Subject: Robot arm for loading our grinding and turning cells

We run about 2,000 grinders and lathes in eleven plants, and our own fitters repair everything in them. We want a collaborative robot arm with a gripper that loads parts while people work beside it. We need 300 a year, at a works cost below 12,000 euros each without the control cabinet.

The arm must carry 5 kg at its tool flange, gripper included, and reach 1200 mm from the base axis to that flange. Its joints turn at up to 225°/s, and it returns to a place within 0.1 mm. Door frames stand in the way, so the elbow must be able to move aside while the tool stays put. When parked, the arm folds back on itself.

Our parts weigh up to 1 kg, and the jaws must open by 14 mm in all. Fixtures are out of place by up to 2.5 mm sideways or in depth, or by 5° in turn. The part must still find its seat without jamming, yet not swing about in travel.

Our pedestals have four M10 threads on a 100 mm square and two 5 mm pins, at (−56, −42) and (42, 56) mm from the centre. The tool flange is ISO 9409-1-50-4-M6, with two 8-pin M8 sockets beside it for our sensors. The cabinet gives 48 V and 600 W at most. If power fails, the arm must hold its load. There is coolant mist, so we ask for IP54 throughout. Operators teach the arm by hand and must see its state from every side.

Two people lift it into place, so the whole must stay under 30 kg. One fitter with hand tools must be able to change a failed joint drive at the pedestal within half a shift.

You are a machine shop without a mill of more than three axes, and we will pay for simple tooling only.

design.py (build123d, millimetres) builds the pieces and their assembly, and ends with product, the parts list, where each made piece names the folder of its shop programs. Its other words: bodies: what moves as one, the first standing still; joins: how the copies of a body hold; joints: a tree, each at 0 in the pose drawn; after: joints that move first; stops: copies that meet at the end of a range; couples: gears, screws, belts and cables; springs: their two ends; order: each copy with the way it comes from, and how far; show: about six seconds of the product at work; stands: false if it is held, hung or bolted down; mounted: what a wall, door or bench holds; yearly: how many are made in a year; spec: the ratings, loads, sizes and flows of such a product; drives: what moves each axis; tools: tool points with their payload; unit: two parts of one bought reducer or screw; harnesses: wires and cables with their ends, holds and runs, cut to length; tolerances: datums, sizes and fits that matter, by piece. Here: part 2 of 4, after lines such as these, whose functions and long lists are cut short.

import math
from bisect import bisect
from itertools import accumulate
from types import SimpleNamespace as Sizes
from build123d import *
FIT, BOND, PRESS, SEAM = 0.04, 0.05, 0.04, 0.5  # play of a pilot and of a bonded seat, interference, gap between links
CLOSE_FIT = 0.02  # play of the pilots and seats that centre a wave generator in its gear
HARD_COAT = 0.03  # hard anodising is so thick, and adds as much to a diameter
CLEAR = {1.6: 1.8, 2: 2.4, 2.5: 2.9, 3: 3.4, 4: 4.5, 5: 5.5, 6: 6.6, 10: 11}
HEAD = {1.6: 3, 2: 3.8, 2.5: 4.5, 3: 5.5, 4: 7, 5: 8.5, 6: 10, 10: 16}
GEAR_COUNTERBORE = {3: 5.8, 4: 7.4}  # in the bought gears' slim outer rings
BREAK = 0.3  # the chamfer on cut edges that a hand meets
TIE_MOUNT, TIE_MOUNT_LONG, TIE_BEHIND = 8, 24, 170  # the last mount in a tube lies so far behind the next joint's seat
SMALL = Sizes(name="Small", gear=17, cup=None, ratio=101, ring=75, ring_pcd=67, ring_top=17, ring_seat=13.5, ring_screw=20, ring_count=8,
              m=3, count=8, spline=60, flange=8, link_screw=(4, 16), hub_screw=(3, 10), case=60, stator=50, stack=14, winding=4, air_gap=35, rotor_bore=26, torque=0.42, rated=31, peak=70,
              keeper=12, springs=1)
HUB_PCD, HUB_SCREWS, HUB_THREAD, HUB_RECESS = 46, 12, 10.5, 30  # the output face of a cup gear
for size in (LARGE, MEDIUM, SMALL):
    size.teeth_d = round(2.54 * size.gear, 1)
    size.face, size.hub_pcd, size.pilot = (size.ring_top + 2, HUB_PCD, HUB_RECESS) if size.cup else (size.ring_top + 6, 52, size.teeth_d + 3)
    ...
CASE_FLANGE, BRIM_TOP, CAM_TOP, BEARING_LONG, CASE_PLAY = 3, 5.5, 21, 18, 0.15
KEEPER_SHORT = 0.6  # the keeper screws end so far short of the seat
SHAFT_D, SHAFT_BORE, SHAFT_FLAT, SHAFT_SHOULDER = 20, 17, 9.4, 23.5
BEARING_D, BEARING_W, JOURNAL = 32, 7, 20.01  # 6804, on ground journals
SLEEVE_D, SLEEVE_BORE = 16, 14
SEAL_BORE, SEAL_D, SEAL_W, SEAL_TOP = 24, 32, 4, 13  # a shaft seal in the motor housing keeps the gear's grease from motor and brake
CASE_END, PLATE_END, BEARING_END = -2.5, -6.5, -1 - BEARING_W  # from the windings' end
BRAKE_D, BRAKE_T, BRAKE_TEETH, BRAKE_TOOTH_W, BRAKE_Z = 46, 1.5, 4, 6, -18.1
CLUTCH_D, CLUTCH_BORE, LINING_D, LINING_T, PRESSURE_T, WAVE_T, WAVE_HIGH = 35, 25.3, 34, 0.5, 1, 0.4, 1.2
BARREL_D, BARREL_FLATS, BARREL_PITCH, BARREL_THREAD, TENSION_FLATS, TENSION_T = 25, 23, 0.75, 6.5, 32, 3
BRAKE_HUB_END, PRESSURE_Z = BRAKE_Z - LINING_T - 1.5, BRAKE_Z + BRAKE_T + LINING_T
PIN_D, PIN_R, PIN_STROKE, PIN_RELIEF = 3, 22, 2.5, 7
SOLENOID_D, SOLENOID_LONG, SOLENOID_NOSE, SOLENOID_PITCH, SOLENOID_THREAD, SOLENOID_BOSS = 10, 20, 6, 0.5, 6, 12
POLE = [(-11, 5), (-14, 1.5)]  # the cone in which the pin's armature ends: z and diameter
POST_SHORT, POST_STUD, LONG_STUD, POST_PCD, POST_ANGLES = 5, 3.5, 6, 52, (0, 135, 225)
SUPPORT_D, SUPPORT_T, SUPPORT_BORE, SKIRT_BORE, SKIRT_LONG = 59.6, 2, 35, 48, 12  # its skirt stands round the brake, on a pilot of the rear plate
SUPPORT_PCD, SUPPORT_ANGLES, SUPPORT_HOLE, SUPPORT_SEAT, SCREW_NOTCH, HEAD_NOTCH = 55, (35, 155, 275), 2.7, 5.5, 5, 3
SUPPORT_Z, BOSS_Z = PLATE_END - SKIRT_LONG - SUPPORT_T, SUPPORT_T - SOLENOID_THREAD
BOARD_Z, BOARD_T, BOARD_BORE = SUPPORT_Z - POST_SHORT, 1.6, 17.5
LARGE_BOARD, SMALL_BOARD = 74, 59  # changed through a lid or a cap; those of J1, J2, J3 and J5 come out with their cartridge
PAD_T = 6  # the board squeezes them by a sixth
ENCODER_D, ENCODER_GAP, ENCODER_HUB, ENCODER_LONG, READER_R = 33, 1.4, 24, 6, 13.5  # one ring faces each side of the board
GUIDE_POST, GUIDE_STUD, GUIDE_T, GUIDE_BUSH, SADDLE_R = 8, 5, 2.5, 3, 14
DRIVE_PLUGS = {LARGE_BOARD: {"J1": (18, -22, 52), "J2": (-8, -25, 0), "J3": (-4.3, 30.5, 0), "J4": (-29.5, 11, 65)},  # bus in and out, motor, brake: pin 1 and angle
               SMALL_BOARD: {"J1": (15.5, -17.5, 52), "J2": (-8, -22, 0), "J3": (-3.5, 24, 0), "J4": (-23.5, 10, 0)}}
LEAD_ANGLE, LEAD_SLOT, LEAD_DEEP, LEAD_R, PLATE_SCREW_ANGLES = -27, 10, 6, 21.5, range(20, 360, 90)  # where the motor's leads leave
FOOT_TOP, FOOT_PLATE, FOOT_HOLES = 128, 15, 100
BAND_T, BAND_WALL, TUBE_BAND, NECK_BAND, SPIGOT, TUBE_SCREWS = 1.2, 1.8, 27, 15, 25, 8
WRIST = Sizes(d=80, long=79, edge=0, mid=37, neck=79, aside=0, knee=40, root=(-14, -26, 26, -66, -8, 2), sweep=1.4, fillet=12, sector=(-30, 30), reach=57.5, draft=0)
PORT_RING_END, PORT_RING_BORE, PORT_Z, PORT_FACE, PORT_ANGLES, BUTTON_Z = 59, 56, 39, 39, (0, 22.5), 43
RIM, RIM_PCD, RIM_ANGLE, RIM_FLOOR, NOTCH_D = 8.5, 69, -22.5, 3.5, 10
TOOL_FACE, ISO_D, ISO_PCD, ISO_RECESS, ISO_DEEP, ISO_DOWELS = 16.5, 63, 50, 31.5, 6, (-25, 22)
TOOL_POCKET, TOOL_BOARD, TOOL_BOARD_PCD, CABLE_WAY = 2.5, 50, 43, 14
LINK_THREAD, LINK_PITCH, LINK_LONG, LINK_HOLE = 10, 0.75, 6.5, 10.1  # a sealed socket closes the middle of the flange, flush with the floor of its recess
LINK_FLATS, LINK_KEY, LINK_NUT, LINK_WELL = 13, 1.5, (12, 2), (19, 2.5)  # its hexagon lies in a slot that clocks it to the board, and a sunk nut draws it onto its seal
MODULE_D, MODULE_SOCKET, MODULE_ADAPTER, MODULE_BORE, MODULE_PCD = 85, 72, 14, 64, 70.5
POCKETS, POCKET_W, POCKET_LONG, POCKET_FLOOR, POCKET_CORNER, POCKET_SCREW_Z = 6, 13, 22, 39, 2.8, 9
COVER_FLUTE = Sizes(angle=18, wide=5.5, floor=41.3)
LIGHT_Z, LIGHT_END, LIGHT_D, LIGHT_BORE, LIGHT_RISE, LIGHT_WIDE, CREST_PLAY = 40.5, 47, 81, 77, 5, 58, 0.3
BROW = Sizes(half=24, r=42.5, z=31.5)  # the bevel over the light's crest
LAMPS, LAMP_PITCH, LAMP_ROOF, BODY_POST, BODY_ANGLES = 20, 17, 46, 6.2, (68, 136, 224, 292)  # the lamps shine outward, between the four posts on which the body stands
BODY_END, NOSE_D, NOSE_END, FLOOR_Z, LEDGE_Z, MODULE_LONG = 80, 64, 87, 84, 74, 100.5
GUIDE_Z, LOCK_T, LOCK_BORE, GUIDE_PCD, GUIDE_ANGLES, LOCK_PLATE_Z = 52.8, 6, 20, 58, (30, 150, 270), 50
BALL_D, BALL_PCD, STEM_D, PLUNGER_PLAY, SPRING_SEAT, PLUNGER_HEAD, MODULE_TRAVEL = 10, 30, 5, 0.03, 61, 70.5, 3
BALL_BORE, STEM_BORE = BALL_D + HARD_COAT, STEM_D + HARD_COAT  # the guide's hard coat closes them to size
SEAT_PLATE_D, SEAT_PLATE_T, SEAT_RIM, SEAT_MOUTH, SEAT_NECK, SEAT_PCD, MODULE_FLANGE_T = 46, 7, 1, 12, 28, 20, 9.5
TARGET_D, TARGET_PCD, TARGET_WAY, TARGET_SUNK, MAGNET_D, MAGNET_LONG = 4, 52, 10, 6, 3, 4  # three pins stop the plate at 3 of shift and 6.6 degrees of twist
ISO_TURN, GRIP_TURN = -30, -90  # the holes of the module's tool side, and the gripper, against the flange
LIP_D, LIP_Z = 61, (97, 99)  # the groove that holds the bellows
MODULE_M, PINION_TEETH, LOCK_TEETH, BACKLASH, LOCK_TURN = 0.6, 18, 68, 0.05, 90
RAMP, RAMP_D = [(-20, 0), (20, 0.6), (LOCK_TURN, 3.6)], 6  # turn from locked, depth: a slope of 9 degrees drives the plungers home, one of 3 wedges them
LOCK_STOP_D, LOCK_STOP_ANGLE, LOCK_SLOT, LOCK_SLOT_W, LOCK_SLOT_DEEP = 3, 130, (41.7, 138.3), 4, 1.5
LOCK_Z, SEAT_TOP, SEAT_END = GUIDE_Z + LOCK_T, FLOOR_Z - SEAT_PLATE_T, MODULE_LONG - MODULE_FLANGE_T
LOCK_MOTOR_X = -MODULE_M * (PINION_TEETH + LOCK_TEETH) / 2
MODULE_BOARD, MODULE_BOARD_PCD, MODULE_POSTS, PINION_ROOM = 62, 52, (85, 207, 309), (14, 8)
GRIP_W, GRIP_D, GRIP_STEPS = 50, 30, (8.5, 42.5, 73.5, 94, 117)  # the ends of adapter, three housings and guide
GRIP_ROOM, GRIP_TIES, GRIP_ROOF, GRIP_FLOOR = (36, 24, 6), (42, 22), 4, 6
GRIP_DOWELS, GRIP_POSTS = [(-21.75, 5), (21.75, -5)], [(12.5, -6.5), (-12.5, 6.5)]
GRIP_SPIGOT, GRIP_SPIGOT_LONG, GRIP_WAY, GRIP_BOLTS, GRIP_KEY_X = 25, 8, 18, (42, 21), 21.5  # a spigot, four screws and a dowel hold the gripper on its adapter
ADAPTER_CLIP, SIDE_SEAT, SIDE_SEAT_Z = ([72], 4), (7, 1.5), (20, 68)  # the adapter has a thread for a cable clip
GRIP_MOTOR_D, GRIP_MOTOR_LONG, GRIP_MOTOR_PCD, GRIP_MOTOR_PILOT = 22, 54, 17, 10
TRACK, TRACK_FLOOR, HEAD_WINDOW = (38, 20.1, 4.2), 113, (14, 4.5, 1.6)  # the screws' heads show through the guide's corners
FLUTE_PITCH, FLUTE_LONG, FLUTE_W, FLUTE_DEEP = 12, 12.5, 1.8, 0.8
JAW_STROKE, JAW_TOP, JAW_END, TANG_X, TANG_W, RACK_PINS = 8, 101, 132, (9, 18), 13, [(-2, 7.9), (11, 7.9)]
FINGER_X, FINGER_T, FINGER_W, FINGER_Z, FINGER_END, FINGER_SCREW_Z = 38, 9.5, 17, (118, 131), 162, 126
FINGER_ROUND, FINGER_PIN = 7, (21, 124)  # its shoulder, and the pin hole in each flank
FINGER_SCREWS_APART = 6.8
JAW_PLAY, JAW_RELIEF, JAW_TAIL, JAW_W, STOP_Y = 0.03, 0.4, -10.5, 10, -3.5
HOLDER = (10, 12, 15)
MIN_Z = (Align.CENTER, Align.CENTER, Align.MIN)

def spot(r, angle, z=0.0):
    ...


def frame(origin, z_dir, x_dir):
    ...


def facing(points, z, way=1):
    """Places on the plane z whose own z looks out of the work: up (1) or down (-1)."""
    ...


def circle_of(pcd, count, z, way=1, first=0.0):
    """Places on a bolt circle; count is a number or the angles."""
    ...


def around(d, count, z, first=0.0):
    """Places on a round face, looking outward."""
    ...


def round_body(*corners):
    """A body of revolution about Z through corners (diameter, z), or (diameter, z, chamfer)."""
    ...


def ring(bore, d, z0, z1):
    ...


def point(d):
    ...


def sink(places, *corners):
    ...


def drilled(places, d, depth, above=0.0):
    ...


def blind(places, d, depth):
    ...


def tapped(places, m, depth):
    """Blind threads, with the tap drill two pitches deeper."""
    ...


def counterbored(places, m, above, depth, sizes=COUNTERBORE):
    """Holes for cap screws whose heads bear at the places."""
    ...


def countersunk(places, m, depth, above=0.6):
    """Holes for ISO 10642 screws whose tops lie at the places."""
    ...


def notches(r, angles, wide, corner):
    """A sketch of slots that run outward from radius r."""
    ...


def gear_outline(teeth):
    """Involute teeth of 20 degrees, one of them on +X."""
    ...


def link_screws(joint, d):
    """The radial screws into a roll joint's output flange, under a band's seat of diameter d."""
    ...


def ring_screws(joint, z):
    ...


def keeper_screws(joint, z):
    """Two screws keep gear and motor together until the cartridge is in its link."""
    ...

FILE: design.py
def make_cable_sleeve(j):
    """It carries the output encoder's ring; its tapered end leads it through the seal and runs in the cable guide."""
    end, top = j.back + BOARD_Z - BOARD_T - GUIDE_POST - GUIDE_BUSH, j.face - 1.5 if j.cup else j.top
    with BuildPart() as sleeve:
        add(round_body((SLEEVE_BORE, end, 0.3), (SLEEVE_D - 0.8, end), (SLEEVE_D - BOND, end + 1), (SLEEVE_D - BOND, top), (SLEEVE_D + 3, top), (SLEEVE_D + 3, top + 1), (SLEEVE_BORE, top + 1, 0.8)))
    return sleeve.part


def saddle_room(g):
    """The saddle's flanks and end, with their draft."""
    with BuildPart(mode=Mode.PRIVATE) as room:
        with BuildSketch(Plane.XY.rotated((0, 0, g.angle))):
            Rectangle(SADDLE_R + 4.3, 5.8, align=(Align.MIN, Align.CENTER))
        extrude(amount=g.saddle, taper=math.degrees(0.52 / g.saddle))
    return room.part


def guide_screws(g, z):
    return circle_of(g.pcd, g.arms, z)


def make_cable_guide(g):
    """A bush for the sleeve's end, a round mouth over its rim, and a saddle on which the bus is tied."""
    mouth, hub, top, under, hook = SLEEVE_BORE / 2 - 0.25, g.hub / 2, g.deep + 2, g.saddle - GUIDE_T, g.saddle - 4
    with BuildPart() as guide:
        with BuildSketch(Plane.XZ.rotated((0, 0, g.angle))) as saddle:
            Polygon((mouth + 1.6, top - 0.5), (hub + 0.4, top - 0.5), (hub + 0.4, under), (SADDLE_R + 2.5, under), (SADDLE_R + 2.5, hook), (SADDLE_R + 4, hook),
                    (SADDLE_R + 4, g.saddle), (mouth + 1.6, g.saddle), align=None)
            fillet(saddle.vertices().group_by(Axis.Y)[-1], 2)
        extrude(amount=3, both=True)
        add(saddle_room(g), mode=Mode.INTERSECT)
        with BuildSketch():
            with Locations(*circle_of(g.pcd / 2, g.arms, 0)):
                SlotCenterToCenter(g.pcd / 2, 5.4)
        extrude(amount=GUIDE_T)
        Cone(hub + 0.1, hub, top, align=MIN_Z)
        sink([Location()], (g.bore + 0.08, 0), (g.bore, g.deep), (2 * mouth, g.deep), (2 * mouth, top))
        fillet(guide.edges().filter_by(GeomType.CIRCLE).sort_by_distance((0, 0, top))[0], 1.5)
        drilled(guide_screws(g, GUIDE_T), CLEAR[2.5], GUIDE_T)
    return guide.part


def make_brake_hub():
    with BuildPart() as hub:
        add(round_body((JOURNAL - PRESS, BEARING_END, 0.3), (BARREL_D, BEARING_END, BARREL_PITCH), (BARREL_D, BRAKE_Z - LINING_T), (LINING_D, BRAKE_Z - LINING_T), (LINING_D, BRAKE_HUB_END),
                       (JOURNAL - PRESS, BRAKE_HUB_END)))
        extrude(notches(BARREL_FLATS / 2, 2, BARREL_D, 1), PRESSURE_Z - 0.4, mode=Mode.SUBTRACT)  # the flats that turn the pressure washer
    return hub.part


def make_tension_ring():
    with BuildPart() as tension:
        add(round_body((BARREL_D, 0), (CLUTCH_D, 0), (CLUTCH_D, TENSION_T / 2), (BARREL_D + 3, TENSION_T / 2), (BARREL_D + 3, TENSION_T), (BARREL_D, TENSION_T)))
        extrude(notches(TENSION_FLATS / 2, 2, BARREL_D, 1), TENSION_T, mode=Mode.SUBTRACT)
    return tension.part


def make_brake_ring():
    """A light star: at full speed a gap takes 3 ms to pass, and the pin's spring throws it home in 2.7."""
    with BuildPart() as star:
        with BuildSketch() as outline:
            with PolarLocations(BRAKE_D / 4, BRAKE_TEETH, 180 / BRAKE_TEETH):
                Rectangle(BRAKE_D / 2 + 2, BRAKE_TOOTH_W)
            Circle(CLUTCH_D / 2)
            fillet([v for v in outline.vertices() if abs(math.hypot(v.X, v.Y) - CLUTCH_D / 2) < 0.01 and abs(v.Y) > 1], 1.5)
            Circle(BRAKE_D / 2, mode=Mode.INTERSECT)
            Circle(CLUTCH_BORE / 2, mode=Mode.SUBTRACT)
        extrude(amount=BRAKE_T)
    return star.part


def make_pressure_washer():
    with BuildPart() as washer:
        with BuildSketch(mode=Mode.PRIVATE) as bore:
            Circle(CLUTCH_BORE / 2)
            Rectangle(BARREL_FLATS + 0.2, CLUTCH_D, mode=Mode.INTERSECT)
        Cylinder(CLUTCH_D / 2, PRESSURE_T, align=MIN_Z)
        extrude(bore.sketch, PRESSURE_T, mode=Mode.SUBTRACT)
    return washer.part


def make_brake_spring():
    """A washer with three waves, at its working height."""
    rise = (WAVE_HIGH - WAVE_T) / 2
    rims = [Edge.make_spline([spot(d / 2, a, rise + rise * math.cos(math.radians(3 * a))) for a in range(0, 360, 10)], periodic=True) for d in (CLUTCH_BORE, CLUTCH_D)]
    with BuildPart() as washer:
        extrude(Face.make_surface_from_curves(*rims), WAVE_T, dir=(0, 0, 1))
    return washer.part


def solenoid_boss():
    with BuildSketch(mode=Mode.PRIVATE) as boss:
        with Locations((-(SUPPORT_BORE + SUPPORT_D) / 4, 0)):
            Rectangle((SUPPORT_D - SUPPORT_BORE) / 2 + 3, SOLENOID_BOSS)
    return boss.sketch


def make_support_plate():
    """A cup over the brake. A boss holds the solenoid's whole nose and leads the star's blow into the skirt, which is notched over the small rear plate's screws."""
    rim, notch = SUPPORT_T + SKIRT_LONG, (SUPPORT_PCD - SCREW_NOTCH) / 2
    with BuildPart() as plate:
        extrude(solenoid_boss(), BOSS_Z)
        add(ring(SUPPORT_BORE, SUPPORT_D, BOSS_Z, 0), mode=Mode.INTERSECT)
        add(round_body((SUPPORT_BORE, 0), (SUPPORT_D, 0), (SUPPORT_D, rim), (SKIRT_BORE, rim, 0.3), (SKIRT_BORE, SUPPORT_T), (SUPPORT_BORE, SUPPORT_T)))
        sink(facing([(-PIN_R, 0)], 0), (PIN_RELIEF, rim), (PIN_RELIEF, SUPPORT_T), (SOLENOID_NOSE, SUPPORT_T), (SOLENOID_NOSE, BOSS_Z))
        extrude(notches(LEAD_R, [LEAD_ANGLE], LEAD_SLOT, 3.5), rim, mode=Mode.SUBTRACT)
        extrude(notches(notch, SUPPORT_ANGLES, SCREW_NOTCH, SCREW_NOTCH), SUPPORT_SEAT, mode=Mode.SUBTRACT)
        extrude(Pos(0, 0, rim) * notches(notch, PLATE_SCREW_ANGLES, SCREW_NOTCH, SCREW_NOTCH), -HEAD_NOTCH, mode=Mode.SUBTRACT)
        drilled(circle_of(SUPPORT_PCD, SUPPORT_ANGLES, rim), SUPPORT_HOLE, rim)
        tapped(circle_of(POST_PCD, POST_ANGLES, 0, -1), 2.5, LONG_STUD + 1)
    return plate.part


def make_drive_board(d):
    """Seen from its plugs; the solenoid and the motor's leads pass through notches."""
    with BuildPart() as board:
        add(ring(BOARD_BORE, d, 0, BOARD_T))
        drilled(circle_of(POST_PCD, POST_ANGLES, BOARD_T), 2.7, BOARD_T)
        extrude(notches(PIN_R - 5.5, [180], SOLENOID_D + 1, 5.5), BOARD_T, mode=Mode.SUBTRACT)
        extrude(notches(d / 2 - 5, [-LEAD_ANGLE], LEAD_SLOT - 1, 2), BOARD_T, mode=Mode.SUBTRACT)
        if d == LARGE_BOARD:  # the motor's leads are soldered in
            x, y, _ = DRIVE_PLUGS[d]["J3"]
            drilled(facing([(x + 7.8 * k, y) for k in range(3)], BOARD_T), 2.5, BOARD_T)
    return board.part


def make_flexspline(j):
    with BuildPart() as flexspline:
        if j.cup:
            end = CASE_FLANGE + j.cup.long
            add(round_body((j.teeth_d - 1.2, CASE_FLANGE + 2), (j.teeth_d, CASE_FLANGE + 2), (j.teeth_d, end - 3), (j.cup.boss, end - 3), (j.cup.boss, end), (j.cup.bore, end),
                           (j.cup.bore, end - 3.6), (j.teeth_d - 1.2, end - 3.6)))
        else:
            add(round_body((j.spline, CASE_FLANGE), (j.ring, CASE_FLANGE), (j.ring, BRIM_TOP), (j.teeth_d, BRIM_TOP), (j.teeth_d, CAM_TOP), (j.teeth_d - 1.2, CAM_TOP),
                           (j.teeth_d - 1.2, BRIM_TOP - 0.6), (j.spline, BRIM_TOP - 0.6)))
            drilled(ring_screws(j, BRIM_TOP), CLEAR[j.m], BRIM_TOP)
            drilled(keeper_screws(j, BRIM_TOP), CLEAR[3], BRIM_TOP)
    return flexspline.part


def raceway(j):
    """The crossed rollers' pitch diameter, their middle, their half diagonal, and the end of the races."""
    start, end = (CASE_FLANGE + j.cup.long - 1.8, j.ring_top - 2) if j.cup else (BRIM_TOP + 0.5, j.ring_top - 3.5)
    return j.spline - 6, (start + end) / 2, (end - start) / 2 - 0.75, end


def make_outer_ring(j):
    d, z, half, end = raceway(j)
    foot = j.ring_top - BEARING_LONG if j.cup else BRIM_TOP
    with BuildPart() as outer:
        add(round_body((j.spline, foot), (j.ring, foot), (j.ring, j.ring_top), (j.spline + 0.4, j.ring_top), (j.spline + 0.4, end), (d + 0.6, end), (d + 0.6, z + half - 0.3),
                       (d + 2 * half, z), (d + 0.6, z - half + 0.3), (d + 0.6, 2 * z - end), (j.spline, 2 * z - end)))
        counterbored(ring_screws(j, j.ring_seat), j.m, j.ring_top, j.ring_seat, GEAR_COUNTERBORE)
        counterbored(keeper_screws(j, j.keeper + KEEPER_SHORT), 3, j.ring_top, j.keeper, GEAR_COUNTERBORE)
    return outer.part


def make_rollers(j):
    d, z, half, _ = raceway(j)
    with BuildPart() as rollers:  # the path that the rollers fill
        add(round_body((d, z - half), (d + 2 * half, z), (d, z + half), (d - 2 * half, z)))
    return rollers.part


def make_inner_ring(j):
    d, z, half, end = raceway(j)
    start = 2 * z - end
    race = [(d - 0.6, start), (d - 0.6, z - half + 0.3), (d - 2 * half, z), (d - 0.6, z + half - 0.3), (d - 0.6, end + 2)]
    with BuildPart() as inner:
        if j.cup:
            boss = CASE_FLANGE + j.cup.long
            add(round_body(*race, (j.spline, end + 2), (j.spline, j.face, 0.3), (j.pilot, j.face), (j.pilot, j.face - 1.5), (SLEEVE_D, j.face - 1.5), (SLEEVE_D, boss),
                           (j.cup.boss, boss), (j.cup.boss, start)))
            drilled(circle_of(HUB_PCD, HUB_SCREWS, j.face), j.hub_screw[0], HUB_THREAD)
            drilled(circle_of(2 * j.dowel.r, [j.dowel.angle], j.face), j.dowel.d + CLOSE_FIT, j.dowel.socket)  # the link's dowel slides in
        else:
            add(round_body(*race, (j.teeth_d + 1.5, end + 2), (j.teeth_d + 1.5, start)))
    return inner.part


def make_lip_seal(j):
    d, _, _, end = raceway(j)
    with BuildPart() as seal:
        add(round_body((d + 2, end), (j.spline + 0.4, end), (j.spline + 0.4, end + 1.6), (d - 0.6, end + 1.6), (d - 0.6, end + 1)))
    return seal.part


def make_circular_spline(j):
    with BuildPart() as spline:
        if j.cup:  # with the unit's case round the cup
            teeth, top = CASE_FLANGE + j.cup.teeth, j.ring_top - BEARING_LONG
            add(round_body((j.spline, CASE_FLANGE), (j.ring, CASE_FLANGE), (j.ring, top), (j.spline, top), (j.spline, teeth), (j.teeth_d + 0.1, teeth),
                           (j.teeth_d + 0.1, CASE_FLANGE + 1.5), (j.spline, CASE_FLANGE + 1.5)))
            drilled(ring_screws(j, top), CLEAR[j.m], top)
            drilled(keeper_screws(j, top), CLEAR[3], top)
        else:
            low = raceway(j)[3] + 2
            add(round_body((j.teeth_d + 0.1, low), (j.spline - 0.3, low), (j.spline - 0.3, j.face), (j.pilot, j.face), (j.pilot, j.face - 1.8), (j.teeth_d + 0.1, j.face - 1.8)))
            drilled(circle_of(j.hub_pcd, j.count, j.face), j.m, j.face - low)
    return spline.part


def make_wave_generator(j):
    """The motor housing's seal runs on its hardened hub, which has a lead-in for the lip."""
    rim, tip, under = j.teeth_d - 1.3, CAM_TOP + SEAL_W, SEAL_TOP + 1
    if j.cup:  # dished over the front bearing, with the sleeve's seal in its hub
        top = CASE_FLANGE + j.cup.teeth
        disc = [(40, under), (40, CASE_FLANGE + 2), (rim, CASE_FLANGE + 2), (rim, top), (46, under + 4), (29, under + 4), (29, tip), (SEAL_BORE, tip), (SEAL_BORE, CAM_TOP), (0, CAM_TOP)]
    else:
        disc = [(rim, under), (rim, CAM_TOP), (SEAL_BORE, CAM_TOP), (SEAL_BORE, tip, 0.4), (0, tip)]
    with BuildPart() as cam:
        add(round_body((0, BEARING_W), (SEAL_BORE - 1.4, BEARING_W), (SEAL_BORE, BEARING_W + 2), (SEAL_BORE, under), *disc))
        drilled(facing([(0, 0)], BEARING_W, -1), SHAFT_D, 3.5)
        with BuildSketch():
            Circle(SHAFT_D / 2)
            with Locations((SHAFT_FLAT + 0.03, 0)):
                Rectangle(5, SHAFT_D, align=(Align.MIN, Align.CENTER), mode=Mode.SUBTRACT)
        extrude(amount=j.top, mode=Mode.SUBTRACT)
    return cam.part


def make_stator(j):
    with BuildPart() as stator:
        add(ring(j.air_gap, j.stator, j.stack_top - j.stack, j.stack_top))
        with PolarLocations(j.air_gap / 2, 18):
            Box(2.4, 1.2, 4 * j.stack, mode=Mode.SUBTRACT)  # slot mouths
    return stator.part


def make_windings(j):
    with BuildPart() as windings:
        for face, tip in ((j.stack_top, -1), (j.stack_top - j.stack, j.back)):
            add(round_body((j.air_gap + 2.6, face), (j.stator - 4, face), (j.stator - 4, tip, 1), (j.air_gap + 2.6, tip, 1)))
    return windings.part


def make_rotor(j):
    with BuildPart() as rotor:
        add(ring(j.rotor_bore, j.air_gap - 1.2, j.stack_top - j.stack - 2, j.stack_top + 2))
        with PolarLocations(j.air_gap / 2 - 0.6, 20):
            Box(4, 0.5, 4 * j.stack, mode=Mode.SUBTRACT)  # between the magnets
    return rotor.part


def make_plain_ring(bore, d, wide):
    with BuildPart() as part:
        add(ring(bore, d, 0, wide))
    return part.part


def make_bearing_inner_ring():
    with BuildPart() as inner:
        add(round_body((SHAFT_D, 0, 0.3), (23.8, 0), (23.8, 2.1), (22.4, BEARING_W / 2), (23.8, BEARING_W - 2.1), (23.8, BEARING_W), (SHAFT_D, BEARING_W, 0.3)))
    return inner.part


def make_bearing_outer_ring():
    with BuildPart() as outer:  # with its shields and the path of its balls
        add(round_body((24, 0.3), (28.6, 0.3), (28.6, 0), (BEARING_D, 0, 0.3), (BEARING_D, BEARING_W, 0.3), (28.6, BEARING_W), (28.6, BEARING_W - 0.3), (24, BEARING_W - 0.3),
                       (24, BEARING_W - 1.95), (22.44, BEARING_W / 2), (24, 1.95)))
    return outer.part


def make_shaft_seal(bore, d):
    with BuildPart() as seal:
        add(round_body((d - 2.4, 0), (d, 0), (d, SEAL_W), (bore + 2, SEAL_W), (bore, 1.6), (bore, 0.8), (bore + 1.8, 0.8), (bore + 3.4, SEAL_W - 1.2), (d - 2.4, SEAL_W - 1.2)))
    return seal.part


ENCODER_SCREW = around(ENCODER_HUB, [-LEAD_ANGLE], ENCODER_LONG - 2.2)


def make_output_encoder_ring():
    with BuildPart() as encoder:
        add(round_body((SLEEVE_D, 0, 0.3), (ENCODER_D, 0), (ENCODER_D, 1.8), (ENCODER_HUB, 1.8), (ENCODER_HUB, ENCODER_LONG), (SLEEVE_D, ENCODER_LONG)))
        drilled(ENCODER_SCREW, 3, 5)
    return encoder.part


def make_solenoid():
    (shoulder, d), (end, tip) = POLE
    with BuildPart() as solenoid:
        add(round_body((PIN_D + 0.1, SOLENOID_THREAD), (SOLENOID_NOSE, SOLENOID_THREAD), (SOLENOID_NOSE, 0), (SOLENOID_D, 0), (SOLENOID_D, -SOLENOID_LONG, 0.5), (0, -SOLENOID_LONG),
                       (0, end), (tip + 0.1, end), (d + 0.1, shoulder), (d + 0.1, -5 + PIN_STROKE), (PIN_D + 0.1, -5 + PIN_STROKE)))
    return solenoid.part


def make_brake_pin():
    """Drawn in, as it stands while the arm has power; its spring drives it between the brake ring's teeth, which is no joint here."""
    (shoulder, d), (end, tip) = POLE
    with BuildPart() as pin:
        add(round_body((0, SOLENOID_THREAD), (PIN_D, SOLENOID_THREAD, 0.4), (PIN_D, -5), (d, -5), (d, shoulder), (tip, end), (0, end)))
    return pin.part


# ---------------------------------------------------------------- head

PORTS, BUTTON = around(2 * PORT_FACE, PORT_ANGLES, PORT_Z), around(2 * PORT_FACE, [180], BUTTON_Z)


def make_port_ring():
    start, seat = SMALL.ring_top + SEAM, WRIST.d - 2 * BAND_T
    with BuildPart() as collar:
        add(round_body((SMALL.spline, start, 0.5), (seat, start), (seat, start + NECK_BAND), (WRIST.d, start + NECK_BAND), (WRIST.d, PORT_RING_END), (PORT_RING_BORE, PORT_RING_END, 0.5),
                       (PORT_RING_BORE, SMALL.top), (SMALL.spline, SMALL.top)))
        countersunk(link_screws(SMALL, seat), 4, 10)
        tapped(circle_of(RIM_PCD, 4, PORT_RING_END, first=RIM_ANGLE), 4, 9.5)
        sink(PORTS, (12, 2), (12, 0), (8, 0), (8, -13))
        sink(BUTTON, (15, 2), (15, 0), (12, 0), (12, -13))
    return collar.part


LINK_SLOT, LINK_NUT_Z = RectangleRounded(LINK_FLATS + 4, LINK_FLATS + 0.1, 3.5), TOOL_FACE - ISO_DEEP - LINK_WELL[1]


def make_tool_flange():
    with BuildPart() as flange:
        add(round_body((TOOL_BOARD + 2, -2), (PORT_RING_BORE - FIT, -2, 0.3), (PORT_RING_BORE - FIT, 0), (WRIST.d, 0), (WRIST.d, RIM, 0.5), (ISO_D, RIM), (ISO_D, TOOL_FACE, 0.5),
                       (ISO_RECESS, TOOL_FACE, 0.5), (ISO_RECESS, TOOL_FACE - ISO_DEEP), (LINK_WELL[0], TOOL_FACE - ISO_DEEP), (LINK_WELL[0], LINK_NUT_Z), (LINK_HOLE, LINK_NUT_Z),
                       (LINK_HOLE, TOOL_POCKET), (TOOL_BOARD + 2, TOOL_POCKET)))
        extrude(Pos(0, 0, TOOL_POCKET) * LINK_SLOT, LINK_KEY, mode=Mode.SUBTRACT)
        extrude(Pos(0, 0, RIM_FLOOR) * notches((RIM_PCD - NOTCH_D) / 2, [RIM_ANGLE + 90 * k for k in range(4)], NOTCH_D, NOTCH_D), TOOL_FACE, mode=Mode.SUBTRACT)
        drilled(circle_of(RIM_PCD, 4, RIM_FLOOR, first=RIM_ANGLE), CLEAR[4], RIM_FLOOR)
        tapped(circle_of(ISO_PCD, (45, 90, 135, 225, 270, 315), TOOL_FACE), 6, 7.6)
        blind(facing([(x, 0) for x in ISO_DOWELS], TOOL_FACE), 6, 5.5)
        tapped(circle_of(TOOL_BOARD_PCD, (67.5, 157.5, 292.5), TOOL_POCKET, -1), 2.5, POST_STUD + 1)
    return flange.part


def make_tool_board():
    with BuildPart() as board:
        Cylinder(TOOL_BOARD / 2, BOARD_T, align=MIN_Z)
        drilled(circle_of(TOOL_BOARD_PCD, (-67.5, -157.5, -292.5), BOARD_T), 2.7, BOARD_T)
    return board.part


def make_panel_socket(thread, inside, flats, collar, d, long, contacts):
    with BuildPart() as socket:
        add(round_body((0, -inside), (thread, -inside), (thread, 0), (d, 0), (d, long, 0.4), (0.75 * d, long), (0.75 * d, long - 1.5), (0, long - 1.5)))
        with BuildSketch():
            RegularPolygon(flats / 2, 6, major_radius=False)
        extrude(amount=collar)
        drilled(circle_of(0.5 * d, contacts, long - 1.5), d / 12, 3)
    return socket.part


def make_link_socket():  # mates with an M8 plug, IEC 61076-2-104; its solder pins are left undrawn
    with BuildPart() as socket:
        add(round_body((0, -POST_SHORT - LINK_KEY), (8, -POST_SHORT - LINK_KEY), (8, -2), (LINK_THREAD, -2), (LINK_THREAD, LINK_LONG, 0.3), (8, LINK_LONG), (8, 1), (0, 1)))
        with BuildSketch():
            RegularPolygon(LINK_FLATS / 2, 6, major_radius=False)
        extrude(amount=-2)
    return socket.part


def make_button():
    with BuildPart() as button:
        add(round_body((0, -14), (12, -14), (12, 0), (14, 0), (14, 1.5, 0.6), (9.6, 1.5), (9.6, 1), (9, 1), (9, 1.8, 0.3), (0, 1.8)))
    return button.part


# ---------------------------------------------------------------- compliance module

POCKET_SCREWS = around(2 * POCKET_FLOOR, POCKETS, POCKET_SCREW_Z)


def iso_screws(z, turn=0):
    return circle_of(ISO_PCD, 4, z, first=45 + turn)


def make_module_adapter():  # mates with ISO 9409-1-50-4-M6; the link's plug stands in its bore
    with BuildPart() as adapter:
        add(round_body((25, -4), (ISO_RECESS - FIT, -4, 0.5), (ISO_RECESS - FIT, 0), (MODULE_SOCKET - FIT, 0), (MODULE_SOCKET - FIT, MODULE_ADAPTER, 0.5), (25, MODULE_ADAPTER, 0.5)))
        counterbored(iso_screws(6), 6, MODULE_ADAPTER, 6)
        blind(facing([(ISO_DOWELS[0], 0)], 0, -1), 6, 5.6)
        tapped(around(MODULE_SOCKET, POCKETS, POCKET_SCREW_Z), 4, 6)
    return adapter.part


def crest_outline(grow):
    """The raised stretch of the light ring, seen from the front."""
    half, rise = LIGHT_WIDE / 2 + grow, LIGHT_RISE + grow
    with BuildSketch(mode=Mode.PRIVATE) as crest:
        Polygon((-half - 9, LIGHT_Z + 9), (-half + rise, LIGHT_Z - rise), (half - rise, LIGHT_Z - rise), (half + 9, LIGHT_Z + 9), align=None)
        fillet(crest.vertices(), 3.5)
    return crest.sketch


def make_module_cover():
    with BuildPart() as cover:
        add(round_body((MODULE_SOCKET, 0, 0.4), (MODULE_D, 0, 1), (MODULE_D, POCKET_LONG), (MODULE_D - 2, LIGHT_Z, 0.6), (MODULE_BORE, LIGHT_Z), (MODULE_BORE, MODULE_ADAPTER), (MODULE_SOCKET, MODULE_ADAPTER)))
        extrude(notches(POCKET_FLOOR, POCKETS, POCKET_W, POCKET_CORNER), POCKET_LONG, mode=Mode.SUBTRACT)
        extrude(notches(COVER_FLUTE.floor, [COVER_FLUTE.angle], COVER_FLUTE.wide, COVER_FLUTE.wide), POCKET_LONG, mode=Mode.SUBTRACT)
        drilled(POCKET_SCREWS, CLEAR[4], 4)
        extrude(Plane.YZ * crest_outline(CREST_PLAY), MODULE_D, mode=Mode.SUBTRACT)
        spread = (LIGHT_Z - BROW.z) * math.tan(math.radians(30))
        with BuildSketch(Plane.XZ.rotated((0, 0, -BROW.half))):
            Polygon((BROW.r, BROW.z), (BROW.r + spread, LIGHT_Z), (BROW.r - spread, LIGHT_Z), align=None)
        revolve(axis=Axis.Z, revolution_arc=2 * BROW.half, mode=Mode.SUBTRACT)
        sink(circle_of(2 * BROW.r, (-BROW.half, BROW.half), LIGHT_Z - 0.02), (2 * spread, 0), (0, BROW.z - LIGHT_Z))
        tapped(circle_of(MODULE_PCD, BODY_ANGLES, LIGHT_Z), 3, 7)
    return cover.part


def make_light_ring():
    with BuildPart() as light:
        extrude(Plane.YZ * crest_outline(0), MODULE_D)
        add(ring(0, MODULE_D, LIGHT_Z + 0.1, LIGHT_END))
        add(ring(LIGHT_BORE + 0.4, LIGHT_D, 0, LIGHT_END), mode=Mode.INTERSECT)
    return light.part


BODY_SCREWS = circle_of(MODULE_PCD, BODY_ANGLES, LIGHT_Z + 34)

def make_module_body():
    with BuildPart() as body:
        add(round_body((MODULE_BORE, LIGHT_Z), (LIGHT_BORE, LIGHT_Z), (LIGHT_BORE, LIGHT_END), (MODULE_D - 2.5, LIGHT_END, BREAK), (MODULE_D - 6.5, BODY_END, BREAK), (NOSE_D, BODY_END), (NOSE_D, NOSE_END, 0.5),
                       (SEAT_NECK + 7, NOSE_END), (SEAT_NECK + 7, FLOOR_Z), (SEAT_PLATE_D + 7, FLOOR_Z), (SEAT_PLATE_D + 7, LEDGE_Z), (MODULE_BORE, LEDGE_Z)))
        with BuildSketch(Plane.XY.offset(LIGHT_Z)):  # open all round for the lamps
            Circle(LIGHT_D / 2)
            with Locations(*circle_of(MODULE_PCD, BODY_ANGLES, 0)):
                Circle(BODY_POST / 2, mode=Mode.SUBTRACT)
        extrude(amount=LAMP_ROOF - LIGHT_Z, mode=Mode.SUBTRACT)
        counterbored(BODY_SCREWS, 3, 6, 34)
        drilled(circle_of(GUIDE_PCD, GUIDE_ANGLES, LEDGE_Z, -1), 3, NOSE_END - LEDGE_Z)
        drilled(circle_of(TARGET_PCD, 3, NOSE_END), TARGET_WAY, NOSE_END - LEDGE_Z)
    return body.part


BELLOWS_FOLDS = [(77, 0), (83, 3.6), (75, 6.6), (82, 9.6), (74, 12.6), (79, 15.6), (NOSE_D + 5, 18.5)]  # diameter, z


def make_bellows(core=False):
    long = MODULE_LONG - BODY_END - 0.5
    low, high = (z - BODY_END for z in LIP_Z)
    inside = [(ISO_D, long), (ISO_D, high), (LIP_D, high), (LIP_D, low), (NOSE_D, low), *[(d - 3, z) for d, z in BELLOWS_FOLDS[-2:0:-1]], (BELLOWS_FOLDS[0][0] - 2, 1.6), (NOSE_D, 1.6), (NOSE_D, 0)]
    with BuildPart() as bellows:
        add(round_body((0, 0), (0, long), *inside) if core else round_body(*BELLOWS_FOLDS, (NOSE_D + 5, long), *inside))
    return bellows.part


def target_ways():
    return notches((TARGET_PCD - TARGET_WAY) / 2, 3, TARGET_WAY, TARGET_WAY)


def make_ball_guide():
    d, room, roof = MODULE_BORE - FIT - HARD_COAT, MODULE_M * LOCK_TEETH + 2.5, LOCK_Z + 0.2
    with BuildPart() as guide:
        add(round_body((room, GUIDE_Z), (d, GUIDE_Z), (d, LEDGE_Z, 0.5), (CABLE_WAY, LEDGE_Z), (CABLE_WAY, roof), (room, roof)))
        sink(circle_of(BALL_PCD, 3, 0), (BALL_BORE, LEDGE_Z), (BALL_BORE, SPRING_SEAT), (STEM_BORE, SPRING_SEAT), (STEM_BORE, roof))
        drilled(circle_of(GUIDE_PCD, GUIDE_ANGLES, LEDGE_Z), CLEAR[3], LEDGE_Z - GUIDE_Z)
        extrude(target_ways(), LEDGE_Z, mode=Mode.SUBTRACT)
        extrude(Pos(0, 0, GUIDE_Z) * notches(-LOCK_MOTOR_X - PINION_ROOM[0] / 2, [180], PINION_ROOM[0], PINION_ROOM[0]), PINION_ROOM[1], mode=Mode.SUBTRACT)
        blind(circle_of(MODULE_BOARD_PCD, MODULE_POSTS, GUIDE_Z, -1), CLEAR[3], 1.5)
    return guide.part


LOCK_MOTOR_SCREWS = facing([(LOCK_MOTOR_X, y) for y in (-4.5, 4.5)], LOCK_PLATE_Z + 1.5)


def make_lock_plate():
    with BuildPart() as plate:
        add(round_body((CABLE_WAY, LOCK_PLATE_Z), (MODULE_BORE - FIT, LOCK_PLATE_Z), (MODULE_BORE - FIT, GUIDE_Z, 0.3), (LOCK_BORE - 0.06, GUIDE_Z), (LOCK_BORE - 0.06, LOCK_Z - 0.2, 0.3), (CABLE_WAY, LOCK_Z - 0.2)))
        drilled(circle_of(GUIDE_PCD, GUIDE_ANGLES, GUIDE_Z), CLEAR[3], 3)
        extrude(target_ways(), GUIDE_Z, mode=Mode.SUBTRACT)
        drilled(circle_of(MODULE_BOARD_PCD, MODULE_POSTS, GUIDE_Z), 2.5, 3)
        drilled(facing([(LOCK_MOTOR_X, 0)], GUIDE_Z), 4.1, 3)
        drilled(circle_of(BALL_PCD, [LOCK_STOP_ANGLE], GUIDE_Z), LOCK_STOP_D, 3)
        counterbored(LOCK_MOTOR_SCREWS, 1.6, 2, 2)
    return plate.part


def ramp_depth(turn, stretch):
    (a, low), (b, high) = RAMP[stretch:stretch + 2]
    return low + (high - low) * (turn - a) / (b - a)


def ramp_paths():
    """The way of a ball's centre down the steep and the flat stretch of one ramp."""
    return [Edge.make_three_point_arc(*[spot(BALL_PCD / 2, -a, LOCK_T + RAMP_D / 2 - ramp_depth(a, stretch)) for a in (start, (start + end) / 2, end)])
            for stretch, start, end in ((1, 10, LOCK_TURN), (0, -24, 30))]


def make_lock_ring():
    """Drawn locked, with its three ramps wedged behind the plungers; turned to its stop, their deep ends let the plungers rise."""
    with BuildPart() as lock:
        extrude(Rot(0, 0, 180 / LOCK_TEETH) * gear_outline(LOCK_TEETH), LOCK_T, dir=(0, 0, 1))
        drilled(facing([(0, 0)], LOCK_T), LOCK_BORE, LOCK_T)
        drilled(circle_of(BALL_PCD, 3, LOCK_T, first=-LOCK_TURN), RAMP_D + 0.5, RAMP[-1][1] + 0.1)
        for path in ramp_paths():
            with BuildSketch(Plane(path @ 0, z_dir=path % 0), mode=Mode.PRIVATE) as groove:
                Circle(RAMP_D / 2)
            ramp = sweep(groove.sketch, path, mode=Mode.PRIVATE)
            add([at * ramp for at in circle_of(0, 3, 0)], mode=Mode.SUBTRACT)
        with BuildSketch():  # the stop pin's slot
            with BuildLine(mode=Mode.PRIVATE):
                arc = CenterArc((0, 0), BALL_PCD / 2, LOCK_SLOT[0], LOCK_SLOT[1] - LOCK_SLOT[0])
            SlotArc(arc, LOCK_SLOT_W)
        extrude(amount=LOCK_SLOT_DEEP, dir=(0, 0, 1), mode=Mode.SUBTRACT)
    return lock.part


def make_pinion(shaft, wide):
    with BuildPart() as pinion:
        extrude(gear_outline(PINION_TEETH), wide, dir=(0, 0, 1))
        add(flatted_shaft(shaft, 0, wide, 0, BOND), mode=Mode.SUBTRACT)
    return pinion.part


def flatted_shaft(d, z0, z1, flat_from, play=0.0):
    with BuildPart(mode=Mode.PRIVATE) as shaft:
        add(ring(0, d + play, z0, z1))
        with Locations((d / 2 - 0.5 + play, 0, flat_from)):
            Box(d, d, z1, align=(Align.MIN, Align.CENTER, Align.MIN), mode=Mode.SUBTRACT)
    return shaft.part


SPRING = Sizes(wire=0.8, outer=8, coils=4, free=14, fitted=PLUNGER_HEAD - SPRING_SEAT)
BALL_R, STEM_R = (BALL_D - PLUNGER_PLAY) / 2, (STEM_D - PLUNGER_PLAY) / 2
BALL_Z, STEM_Z = SEAT_TOP + SEAT_MOUTH / 2 - BALL_R / math.sin(math.radians(45)), LOCK_Z - ramp_depth(0, 0) + STEM_R  # the centres of the plunger's ends


def make_plunger(stock=0.0):
    """Its ball end lies in a cone of the seat plate, its stem on a ramp of the lock ring."""
    ball, stem, head = BALL_R + stock, STEM_R + stock, PLUNGER_HEAD - stock
    with BuildPart() as plunger:
        with BuildSketch(Plane((0, 0, 0), (-1, 0, 0), (0, 1, 0))) as half:
            with BuildLine():
                TangentArc((0, STEM_Z - stem), (stem, STEM_Z), tangent=(1, 0))
                Polyline((stem, STEM_Z), (stem, head), (ball, head), (ball, BALL_Z))
                nose = TangentArc((ball, BALL_Z), (0, BALL_Z + ball), tangent=(0, 1))
                Line(nose @ 1, (0, STEM_Z - stem))
            make_face()
            fillet(half.vertices().sort_by_distance((stem, head, 0))[0], 0.6 - stock)
        revolve(axis=Axis.Z)
    return plunger.part


def make_seat_plate():
    """Three cones of 90 degrees centre it under the plungers. Tilted by a push on the fingers, it slides on round rims, phosphated and in moly paste: friction 0.08, where 0.13 would lock it."""
    with BuildPart() as plate:
        add(round_body((12, SEAT_TOP), (SEAT_PLATE_D, SEAT_TOP), (SEAT_PLATE_D, FLOOR_Z), (SEAT_NECK - FIT, FLOOR_Z), (SEAT_NECK - FIT, SEAT_END, 0.3), (12, SEAT_END)))
        fillet(plate.edges().filter_by(GeomType.CIRCLE).group_by(SortBy.RADIUS)[-1], SEAT_RIM)
        sink(circle_of(BALL_PCD, 3, SEAT_TOP, -1), (SEAT_MOUTH, 0), (4, 2 - SEAT_MOUTH / 2), (4, -4.5), (0, -4.5 - point(4)))
        tapped(circle_of(SEAT_PCD, 3, SEAT_END, first=60), 4, 8)
    return plate.part


SEAT_SCREWS = circle_of(SEAT_PCD, 3, MODULE_LONG - ISO_DEEP - 0.1, first=60)


def make_module_flange():  # ISO 9409-1-50-4-M6
    floor, collar = MODULE_LONG - ISO_DEEP, SEAT_END - 1
    with BuildPart() as flange:
        add(round_body((9, SEAT_END, 0.5), (SEAT_NECK, SEAT_END), (SEAT_NECK, collar), (SEAT_NECK + 3, collar), (SEAT_NECK + 3, SEAT_END), (ISO_D, SEAT_END, 0.5), (ISO_D, MODULE_LONG, 0.3),
                       (ISO_RECESS, MODULE_LONG, 0.3), (ISO_RECESS, floor), (9, floor, 0.5)))
        add(ring(LIP_D, ISO_D + 1, *LIP_Z), mode=Mode.SUBTRACT)
        countersunk(SEAT_SCREWS, 4, 5)
        drilled(iso_screws(MODULE_LONG, ISO_TURN), 6, MODULE_FLANGE_T)
        drilled(circle_of(ISO_PCD, [180 + ISO_TURN], MODULE_LONG), 6, MODULE_FLANGE_T)
        blind(circle_of(TARGET_PCD, 3, SEAT_END, -1), TARGET_D + BOND, TARGET_SUNK)
    return flange.part


def make_target_pin():  # it carries a magnet up to the module board
    with BuildPart() as pin:
        Cylinder(TARGET_D / 2, SEAT_END + TARGET_SUNK - LOCK_PLATE_Z, align=MIN_Z)
        blind(facing([(0, 0)], 0, -1), MAGNET_D + BOND, MAGNET_LONG)
    return pin.part


def make_module_board():
    with BuildPart() as board:
        Cylinder(MODULE_BOARD / 2, BOARD_T, align=MIN_Z)
        drilled(circle_of(MODULE_BOARD_PCD, [-a for a in MODULE_POSTS], BOARD_T), 2.7, BOARD_T)
        extrude(notches(-LOCK_MOTOR_X - 6, [180], 14, 1), BOARD_T, mode=Mode.SUBTRACT)
    return board.part


N20_W = 12  # width
N20_H = 10  # thickness over the flats
N20_GEARS = 9  # gearbox length
N20_CAN = 15  # motor length behind the gearbox
N20_BACK = 27  # length behind the front, terminals or encoder included
N20_SHAFT = 3  # shaft diameter
N20_FLAT = 2.5  # shaft over its flat
N20_SHAFT_L = 10  # shaft length from the front
N20_BOSS = 4  # boss round the shaft, diameter
N20_BOSS_H = 0.8  # boss height
N20_APART = 9  # the two M1.6 threads, centre to centre


def make_n20_motor():
    end = -N20_GEARS - N20_CAN
    top = Align.CENTER, Align.CENTER, Align.MAX
    with BuildPart() as motor:
        Box(N20_W, N20_H, 1.5, align=top)  # front plate
        with Locations((0, 0, -N20_GEARS + 1)):
            Box(N20_W, N20_H, 1, align=top)
        with Locations((N20_W / 2 - 1.1, 1.1 - N20_H / 2, -0.5), (1.1 - N20_W / 2, N20_H / 2 - 1.1, -0.5)):
            Cylinder(1, N20_GEARS - 1, align=top)  # posts between the plates
        with Locations((-1.8, -1.8, 0.8 - N20_GEARS)):
            Cylinder(2.9, 3.2, align=(Align.CENTER, Align.CENTER, Align.MIN))  # a middle gear
        Cylinder(N20_BOSS / 2, N20_BOSS_H, align=(Align.CENTER, Align.CENTER, Align.MIN))
        Cylinder(N20_SHAFT / 2 + 0.03, 4, mode=Mode.SUBTRACT)
        with Locations((-N20_APART / 2, 0, 0), (N20_APART / 2, 0, 0)):
            Cylinder(0.8, 4, mode=Mode.SUBTRACT)
        with BuildSketch(Plane.XY.offset(-N20_GEARS)):
            Circle(N20_W / 2)
            Rectangle(N20_W + 1, N20_H, mode=Mode.INTERSECT)
        extrude(amount=-N20_CAN)
        with Locations((0, 0, end)):
            Cylinder(2.5, 1, align=top)  # rear bearing
        with Locations((-4, 0, end), (4, 0, end)):
            Box(0.4, 1.8, 3, align=top)  # terminals
    return motor.part


def make_n20_shaft():
    with BuildPart() as shaft:
        with Locations((0, 0, -4.5)):
            Cylinder(N20_SHAFT / 2, N20_SHAFT_L + 4.5, align=(Align.CENTER, Align.CENTER, Align.MIN))
        with Locations((0, N20_FLAT - N20_SHAFT / 2, N20_BOSS_H + 0.2)):
            Box(N20_SHAFT, N20_SHAFT, N20_SHAFT_L, align=(Align.CENTER, Align.MIN, Align.MIN), mode=Mode.SUBTRACT)
        with BuildSketch(Plane.XY.offset(-4.5)):
            Circle(3.3)
            with PolarLocations(3.5, 22):
                Rectangle(0.9, 0.5)  # teeth of the last gear
        extrude(amount=2.8)
    return shaft.part


# ---------------------------------------------------------------- gripper

TIES = [(x * GRIP_TIES[0] / 2, y * GRIP_TIES[1] / 2) for x in (-1, 1) for y in (-1, 1)]
TIE_SEAT = GRIP_STEPS[3] + 1.5
WINDOW_UP, WINDOW_DEEP = GRIP_STEPS[4] - TIE_SEAT - HEAD_WINDOW[1] / 2, (GRIP_D - GRIP_TIES[1]) / 2
HOLDER_SCREW = frame((-GRIP_W / 2, 0, GRIP_STEPS[3] - HOLDER[2] + 4), (-1, 0, 0), (0, 0, 1))
STOP_SCREW = frame((-GRIP_W / 2, STOP_Y, GRIP_STEPS[4] - 8.5), (-1, 0, 0), (0, 0, 1))  # it meets the left slider only
GRIP_MOTOR_SCREWS = circle_of(GRIP_MOTOR_PCD, 3, GRIP_STEPS[3] - 2.5)
ADAPTER_SCREWS = iso_screws(2.5, ISO_TURN - GRIP_TURN)[::2]  # the two that a key reaches beside the gripper
# The pilots centre adapter and gripper, and the dowels only keep them from turning
DOWEL_SLOT = Rot(0, 0, ISO_TURN - GRIP_TURN) * Pos(ISO_DOWELS[0], 0) * SlotOverall(7.5, 6 + FIT)
KEY_SLOT = Pos(GRIP_KEY_X, 0) * SlotOverall(5.5, 4 + FIT)


def gripper_screws(z):
    return facing([(x * GRIP_BOLTS[0] / 2, y * GRIP_BOLTS[1] / 2) for x in (-1, 1) for y in (-1, 1)], z, -1)


GRIPPER_SCREWS = gripper_screws(4.4)


def make_gripper_adapter():  # mates with ISO 9409-1-50-4-M6, by its spigot, its dowel and the two screws that lie clear of the gripper
    with BuildPart() as adapter:
        add(round_body((GRIP_SPIGOT, -2.5), (ISO_RECESS - FIT, -2.5, 0.3), (ISO_RECESS - FIT, 0), (ISO_D, 0), (ISO_D, GRIP_STEPS[0], 0.3), (GRIP_SPIGOT, GRIP_STEPS[0], 0.5)))
        counterbored(ADAPTER_SCREWS, 6, 7, 3)
        counterbored(GRIPPER_SCREWS, 4, 5, 5)
        extrude(DOWEL_SLOT + KEY_SLOT, GRIP_STEPS[0], mode=Mode.SUBTRACT)
        tapped(around(ISO_D, *ADAPTER_CLIP), 4, 8)
    return adapter.part


def cut_dowel_holes(z, way):
    """The dowels are pressed into each block's front face, and slide into the next block."""
    blind(facing(GRIP_DOWELS, z, way), 2 if way > 0 else 2.05, 5)


def cut_side_seat(z):
    """A seat for a centring sleeve, where the gripper is mounted by its side."""
    drilled([frame((-GRIP_W / 2, 0, z), (-1, 0, 0), (0, 0, 1))], *SIDE_SEAT)


def gripper_shell(z0, z1, roof=0.0, floor=0.0):
    with BuildPart(mode=Mode.PRIVATE) as shell:
        with BuildSketch(Plane.XY.offset(z0)):
            RectangleRounded(GRIP_W, GRIP_D, 1.5)
        extrude(amount=z1 - z0)
        chamfer(shell.edges().group_by(Axis.Z)[-1], 0.3)
        with BuildSketch(Plane.XY.offset(z0 + roof)):
            RectangleRounded(*GRIP_ROOM)
        extrude(amount=z1 - z0 - roof - floor, mode=Mode.SUBTRACT)
    return shell.part


def make_gripper_cap():
    top, end = GRIP_STEPS[0], GRIP_STEPS[0] - GRIP_SPIGOT_LONG
    with BuildPart() as cap:
        add(gripper_shell(*GRIP_STEPS[0:2], roof=GRIP_ROOF))
        add(round_body((0, end), (GRIP_SPIGOT - FIT, end, 0.3), (GRIP_SPIGOT - FIT, top), (0, top)))
        drilled(facing([(0, 0)], end, -1), GRIP_WAY, GRIP_SPIGOT_LONG + GRIP_ROOF)
        tapped(gripper_screws(top), 4, 9)
        blind(facing([(GRIP_KEY_X, 0)], top, -1), 4, 5)
        drilled(facing(GRIP_POSTS, top, -1), 2.5, GRIP_ROOF)
        tapped(facing(TIES, GRIP_STEPS[1]), 3, 8)
        cut_dowel_holes(GRIP_STEPS[1], 1)
        cut_side_seat(SIDE_SEAT_Z[0])
    return cap.part


def make_gripper_barrel():
    with BuildPart() as barrel:
        add(gripper_shell(*GRIP_STEPS[1:3]))
        drilled(facing(TIES, GRIP_STEPS[2]), CLEAR[3], GRIP_STEPS[2])
        cut_dowel_holes(GRIP_STEPS[1], -1)
        cut_dowel_holes(GRIP_STEPS[2], 1)
        cut_side_seat(SIDE_SEAT_Z[1])
    return barrel.part


def make_gripper_gear_case():
    with BuildPart() as case:
        add(gripper_shell(*GRIP_STEPS[2:4], floor=GRIP_FLOOR))
        drilled(facing(TIES, GRIP_STEPS[3]), CLEAR[3], GRIP_STEPS[3])
        drilled(facing([(0, 0)], GRIP_STEPS[3]), GRIP_MOTOR_PILOT + 0.1, GRIP_FLOOR)
        counterbored(GRIP_MOTOR_SCREWS, 2, 3, GRIP_FLOOR)
        drilled([HOLDER_SCREW], 3, 8)
        cut_dowel_holes(GRIP_STEPS[2], -1)
        cut_dowel_holes(GRIP_STEPS[3], 1)
    return case.part


def make_jaw_guide():
    top, end = GRIP_STEPS[3:5]
    with BuildPart() as guide:
        with BuildSketch(Plane.XY.offset(top)):
            RectangleRounded(GRIP_W, GRIP_D, 1)
        extrude(amount=end - top)
        with BuildSketch(Plane.XY.offset(top)):
            RectangleRounded(*TRACK)
        extrude(amount=TRACK_FLOOR - top, mode=Mode.SUBTRACT)
        with BuildSketch(Plane.XY.offset(top)):
            with Locations(*[(side * (sum(TANG_X) - JAW_STROKE + 0.2) / 2, 0) for side in (-1, 1)]):
                RectangleRounded(TANG_X[1] - TANG_X[0] + JAW_STROKE + 0.2, TANG_W + 0.4, 2.2)
        extrude(amount=end - top, mode=Mode.SUBTRACT)
        counterbored(facing(TIES, TIE_SEAT), 3, end - TIE_SEAT, 2)
        cut_dowel_holes(top, -1)
        for side in (-1, 1):
            with BuildSketch(Plane((0, side * GRIP_D / 2, end), (1, 0, 0), (0, side, 0))):
                with GridLocations(FLUTE_PITCH, 0, 3, 1):
                    SlotOverall(2 * FLUTE_LONG, FLUTE_W, rotation=90)
            extrude(amount=-FLUTE_DEEP, mode=Mode.SUBTRACT)
            with BuildSketch(Plane((0, side * GRIP_D / 2, end - WINDOW_UP), (1, 0, 0), (0, side, 0))):
                with GridLocations(GRIP_W, 0, 2, 1):
                    RectangleRounded(*HEAD_WINDOW)
            extrude(amount=-WINDOW_DEEP, mode=Mode.SUBTRACT)
        drilled([STOP_SCREW], 2.5, 7)
    return guide.part


def finger_screws(x):
    return [frame((x, side * FINGER_SCREWS_APART / 2, FINGER_SCREW_Z), (1, 0, 0), (0, 0, 1)) for side in (-1, 1)]


def slider_outline(inner):
    """Slider and rack are as long as the stroke allows: the grip's moment bears on their ends."""
    with BuildSketch(mode=Mode.PRIVATE) as slider:
        with Locations((JAW_TAIL, inner)):
            Rectangle(TRACK[0] / 2 - JAW_TAIL, JAW_W - inner, align=(Align.MIN, Align.MIN))
        fillet(slider.vertices().group_by(Axis.Y)[-1], TRACK[2])
    return slider.sketch


def make_jaw():
    """A slider that fills half the track, with a tang under it for the finger."""
    with BuildPart() as jaw:
        extrude(Pos(0, 0, JAW_TOP) * slider_outline(JAW_PLAY), TRACK_FLOOR - JAW_TOP - JAW_PLAY)
        with BuildSketch(Plane.XY.offset(TRACK_FLOOR - 1)):
            with Locations((sum(TANG_X) / 2, 0)):
                RectangleRounded(TANG_X[1] - TANG_X[0], TANG_W, 2)
        extrude(amount=JAW_END - TRACK_FLOOR + 1)
        with Locations((0, JAW_PLAY, TRACK_FLOOR + JAW_RELIEF)):  # the other slider passes here
            Box(GRIP_W, GRIP_D, 5, align=(Align.CENTER, Align.MAX, Align.MAX), mode=Mode.SUBTRACT)
        blind(facing(RACK_PINS, JAW_TOP, -1), 2, 5)
        drilled(finger_screws(TANG_X[1]), 3, TANG_X[1] - TANG_X[0])
    return jaw.part


RACK_GAPS, RACK_LINE, RACK_TOP = range(-2, 7), MODULE_M * PINION_TEETH / 2, GRIP_STEPS[3] + 0.06


def make_rack():
    step, slope = math.pi * MODULE_M, math.tan(math.radians(20))
    with BuildPart() as rack:
        with BuildSketch(Plane.XY.offset(RACK_TOP)):
            add(slider_outline(RACK_LINE - MODULE_M))
            half = (step / 2 + BACKLASH) / 2
            with Locations(*[((k + 0.5) * step, RACK_LINE) for k in RACK_GAPS]):
                Polygon(*[(side * (half - y * slope), y) for side, y in ((-1, -MODULE_M), (1, -MODULE_M), (1, 1.25 * MODULE_M), (-1, 1.25 * MODULE_M))], align=None, mode=Mode.SUBTRACT)
        extrude(amount=JAW_TOP - RACK_TOP)
        drilled(facing(RACK_PINS, JAW_TOP), 2, JAW_TOP - RACK_TOP)
    return rack.part


def make_finger():
    (top, under), inner = FINGER_Z, FINGER_X - FINGER_T
    with BuildPart() as finger:
        with BuildSketch(Plane.XZ) as side:
            Polygon((TANG_X[1], top), (FINGER_X, top), (FINGER_X, FINGER_END - 5), (FINGER_X - 4, FINGER_END), (inner, FINGER_END), (inner, under), (TANG_X[1], under), align=None)
            fillet(side.vertices().sort_by_distance((inner, under, 0))[0], 3.2)
            fillet(side.vertices().sort_by_distance((FINGER_X, top, 0))[0], FINGER_ROUND)
        extrude(amount=FINGER_W / 2, both=True)
        counterbored(finger_screws(TANG_X[1] + 9), 3, 12, 9)
        blind([frame((FINGER_PIN[0], side * FINGER_W / 2, FINGER_PIN[1]), (0, side, 0), (1, 0, 0)) for side in (-1, 1)], 2, 2)
    return finger.part


def make_sensor_holder():
    """Built from the face that lies on the gripper; its bore takes a 4 mm proximity switch."""
    thick, wide, long = HOLDER
    with BuildPart() as holder:
        with BuildSketch():
            with Locations((long / 2 - 4, 0)):
                RectangleRounded(long, wide, 1)
        extrude(amount=thick)
        counterbored(facing([(0, 0)], 4.5), 3, thick - 4, 4.5)
        blind([frame((long - 4, 0, thick / 2), (1, 0, 0), (0, 0, 1))], 4.1, 6)
    return holder.part


def make_gripper_motor():
    with BuildPart() as motor:
        add(round_body((0, -GRIP_MOTOR_LONG), (GRIP_MOTOR_D, -GRIP_MOTOR_LONG, 1), (GRIP_MOTOR_D, -24), (GRIP_MOTOR_D - 1, -23.5), (GRIP_MOTOR_D, -23), (GRIP_MOTOR_D, 0), (GRIP_MOTOR_PILOT, 0),
                       (GRIP_MOTOR_PILOT, 3), (4.05, 3), (4.05, -8), (0, -8)))
        drilled(circle_of(GRIP_MOTOR_PCD, 3, 0), 2, 5.5)
    return motor.part


def make_gripper_board():
    with BuildPart() as board:
        with BuildSketch():
            RectangleRounded(GRIP_ROOM[0] - 1.5, GRIP_ROOM[1] - 1.5, GRIP_ROOM[2])
        extrude(amount=BOARD_T)
        drilled(facing(GRIP_POSTS, BOARD_T), 2.7, BOARD_T)
    return board.part


# ---------------------------------------------------------------- standard parts

def make_anchor_screw():
    """Drawn down to the floor's face."""
    with BuildPart() as screw:
        add(round_body((0, -FOOT_PLATE - 2), (10, -FOOT_PLATE - 2), (10, 0), (HEAD[10], 0), (HEAD[10], 6, 0.6), (0, 6)))
        with BuildSketch(Plane.XY.offset(6)):
            RegularPolygon(3.5, 6, major_radius=False)
        extrude(amount=-4.5, mode=Mode.SUBTRACT)
    return screw.part


def make_nut(m, flats, thick):
    with BuildPart() as nut:
        with BuildSketch():
            RegularPolygon(flats / 2, 6, major_radius=False)
            Circle(m / 2, mode=Mode.SUBTRACT)
        extrude(amount=thick)
    return nut.part


def make_thermal_pad(j):  # drawn unsqueezed
    with BuildPart() as pad:
        Box(*j.pad.size, PAD_T, align=MIN_Z)
    return pad.part


def make_tie_mount():
    with BuildPart() as mount:
        Box(TIE_MOUNT_LONG, TIE_MOUNT, 1.2, align=MIN_Z)
        Box(TIE_MOUNT - 2, 3, TIE_MOUNT / 2, align=MIN_Z)
        with Locations((0, 0, 1.2)):
            Box(3, 3, 1.5, align=MIN_Z, mode=Mode.SUBTRACT)
    return mount.part
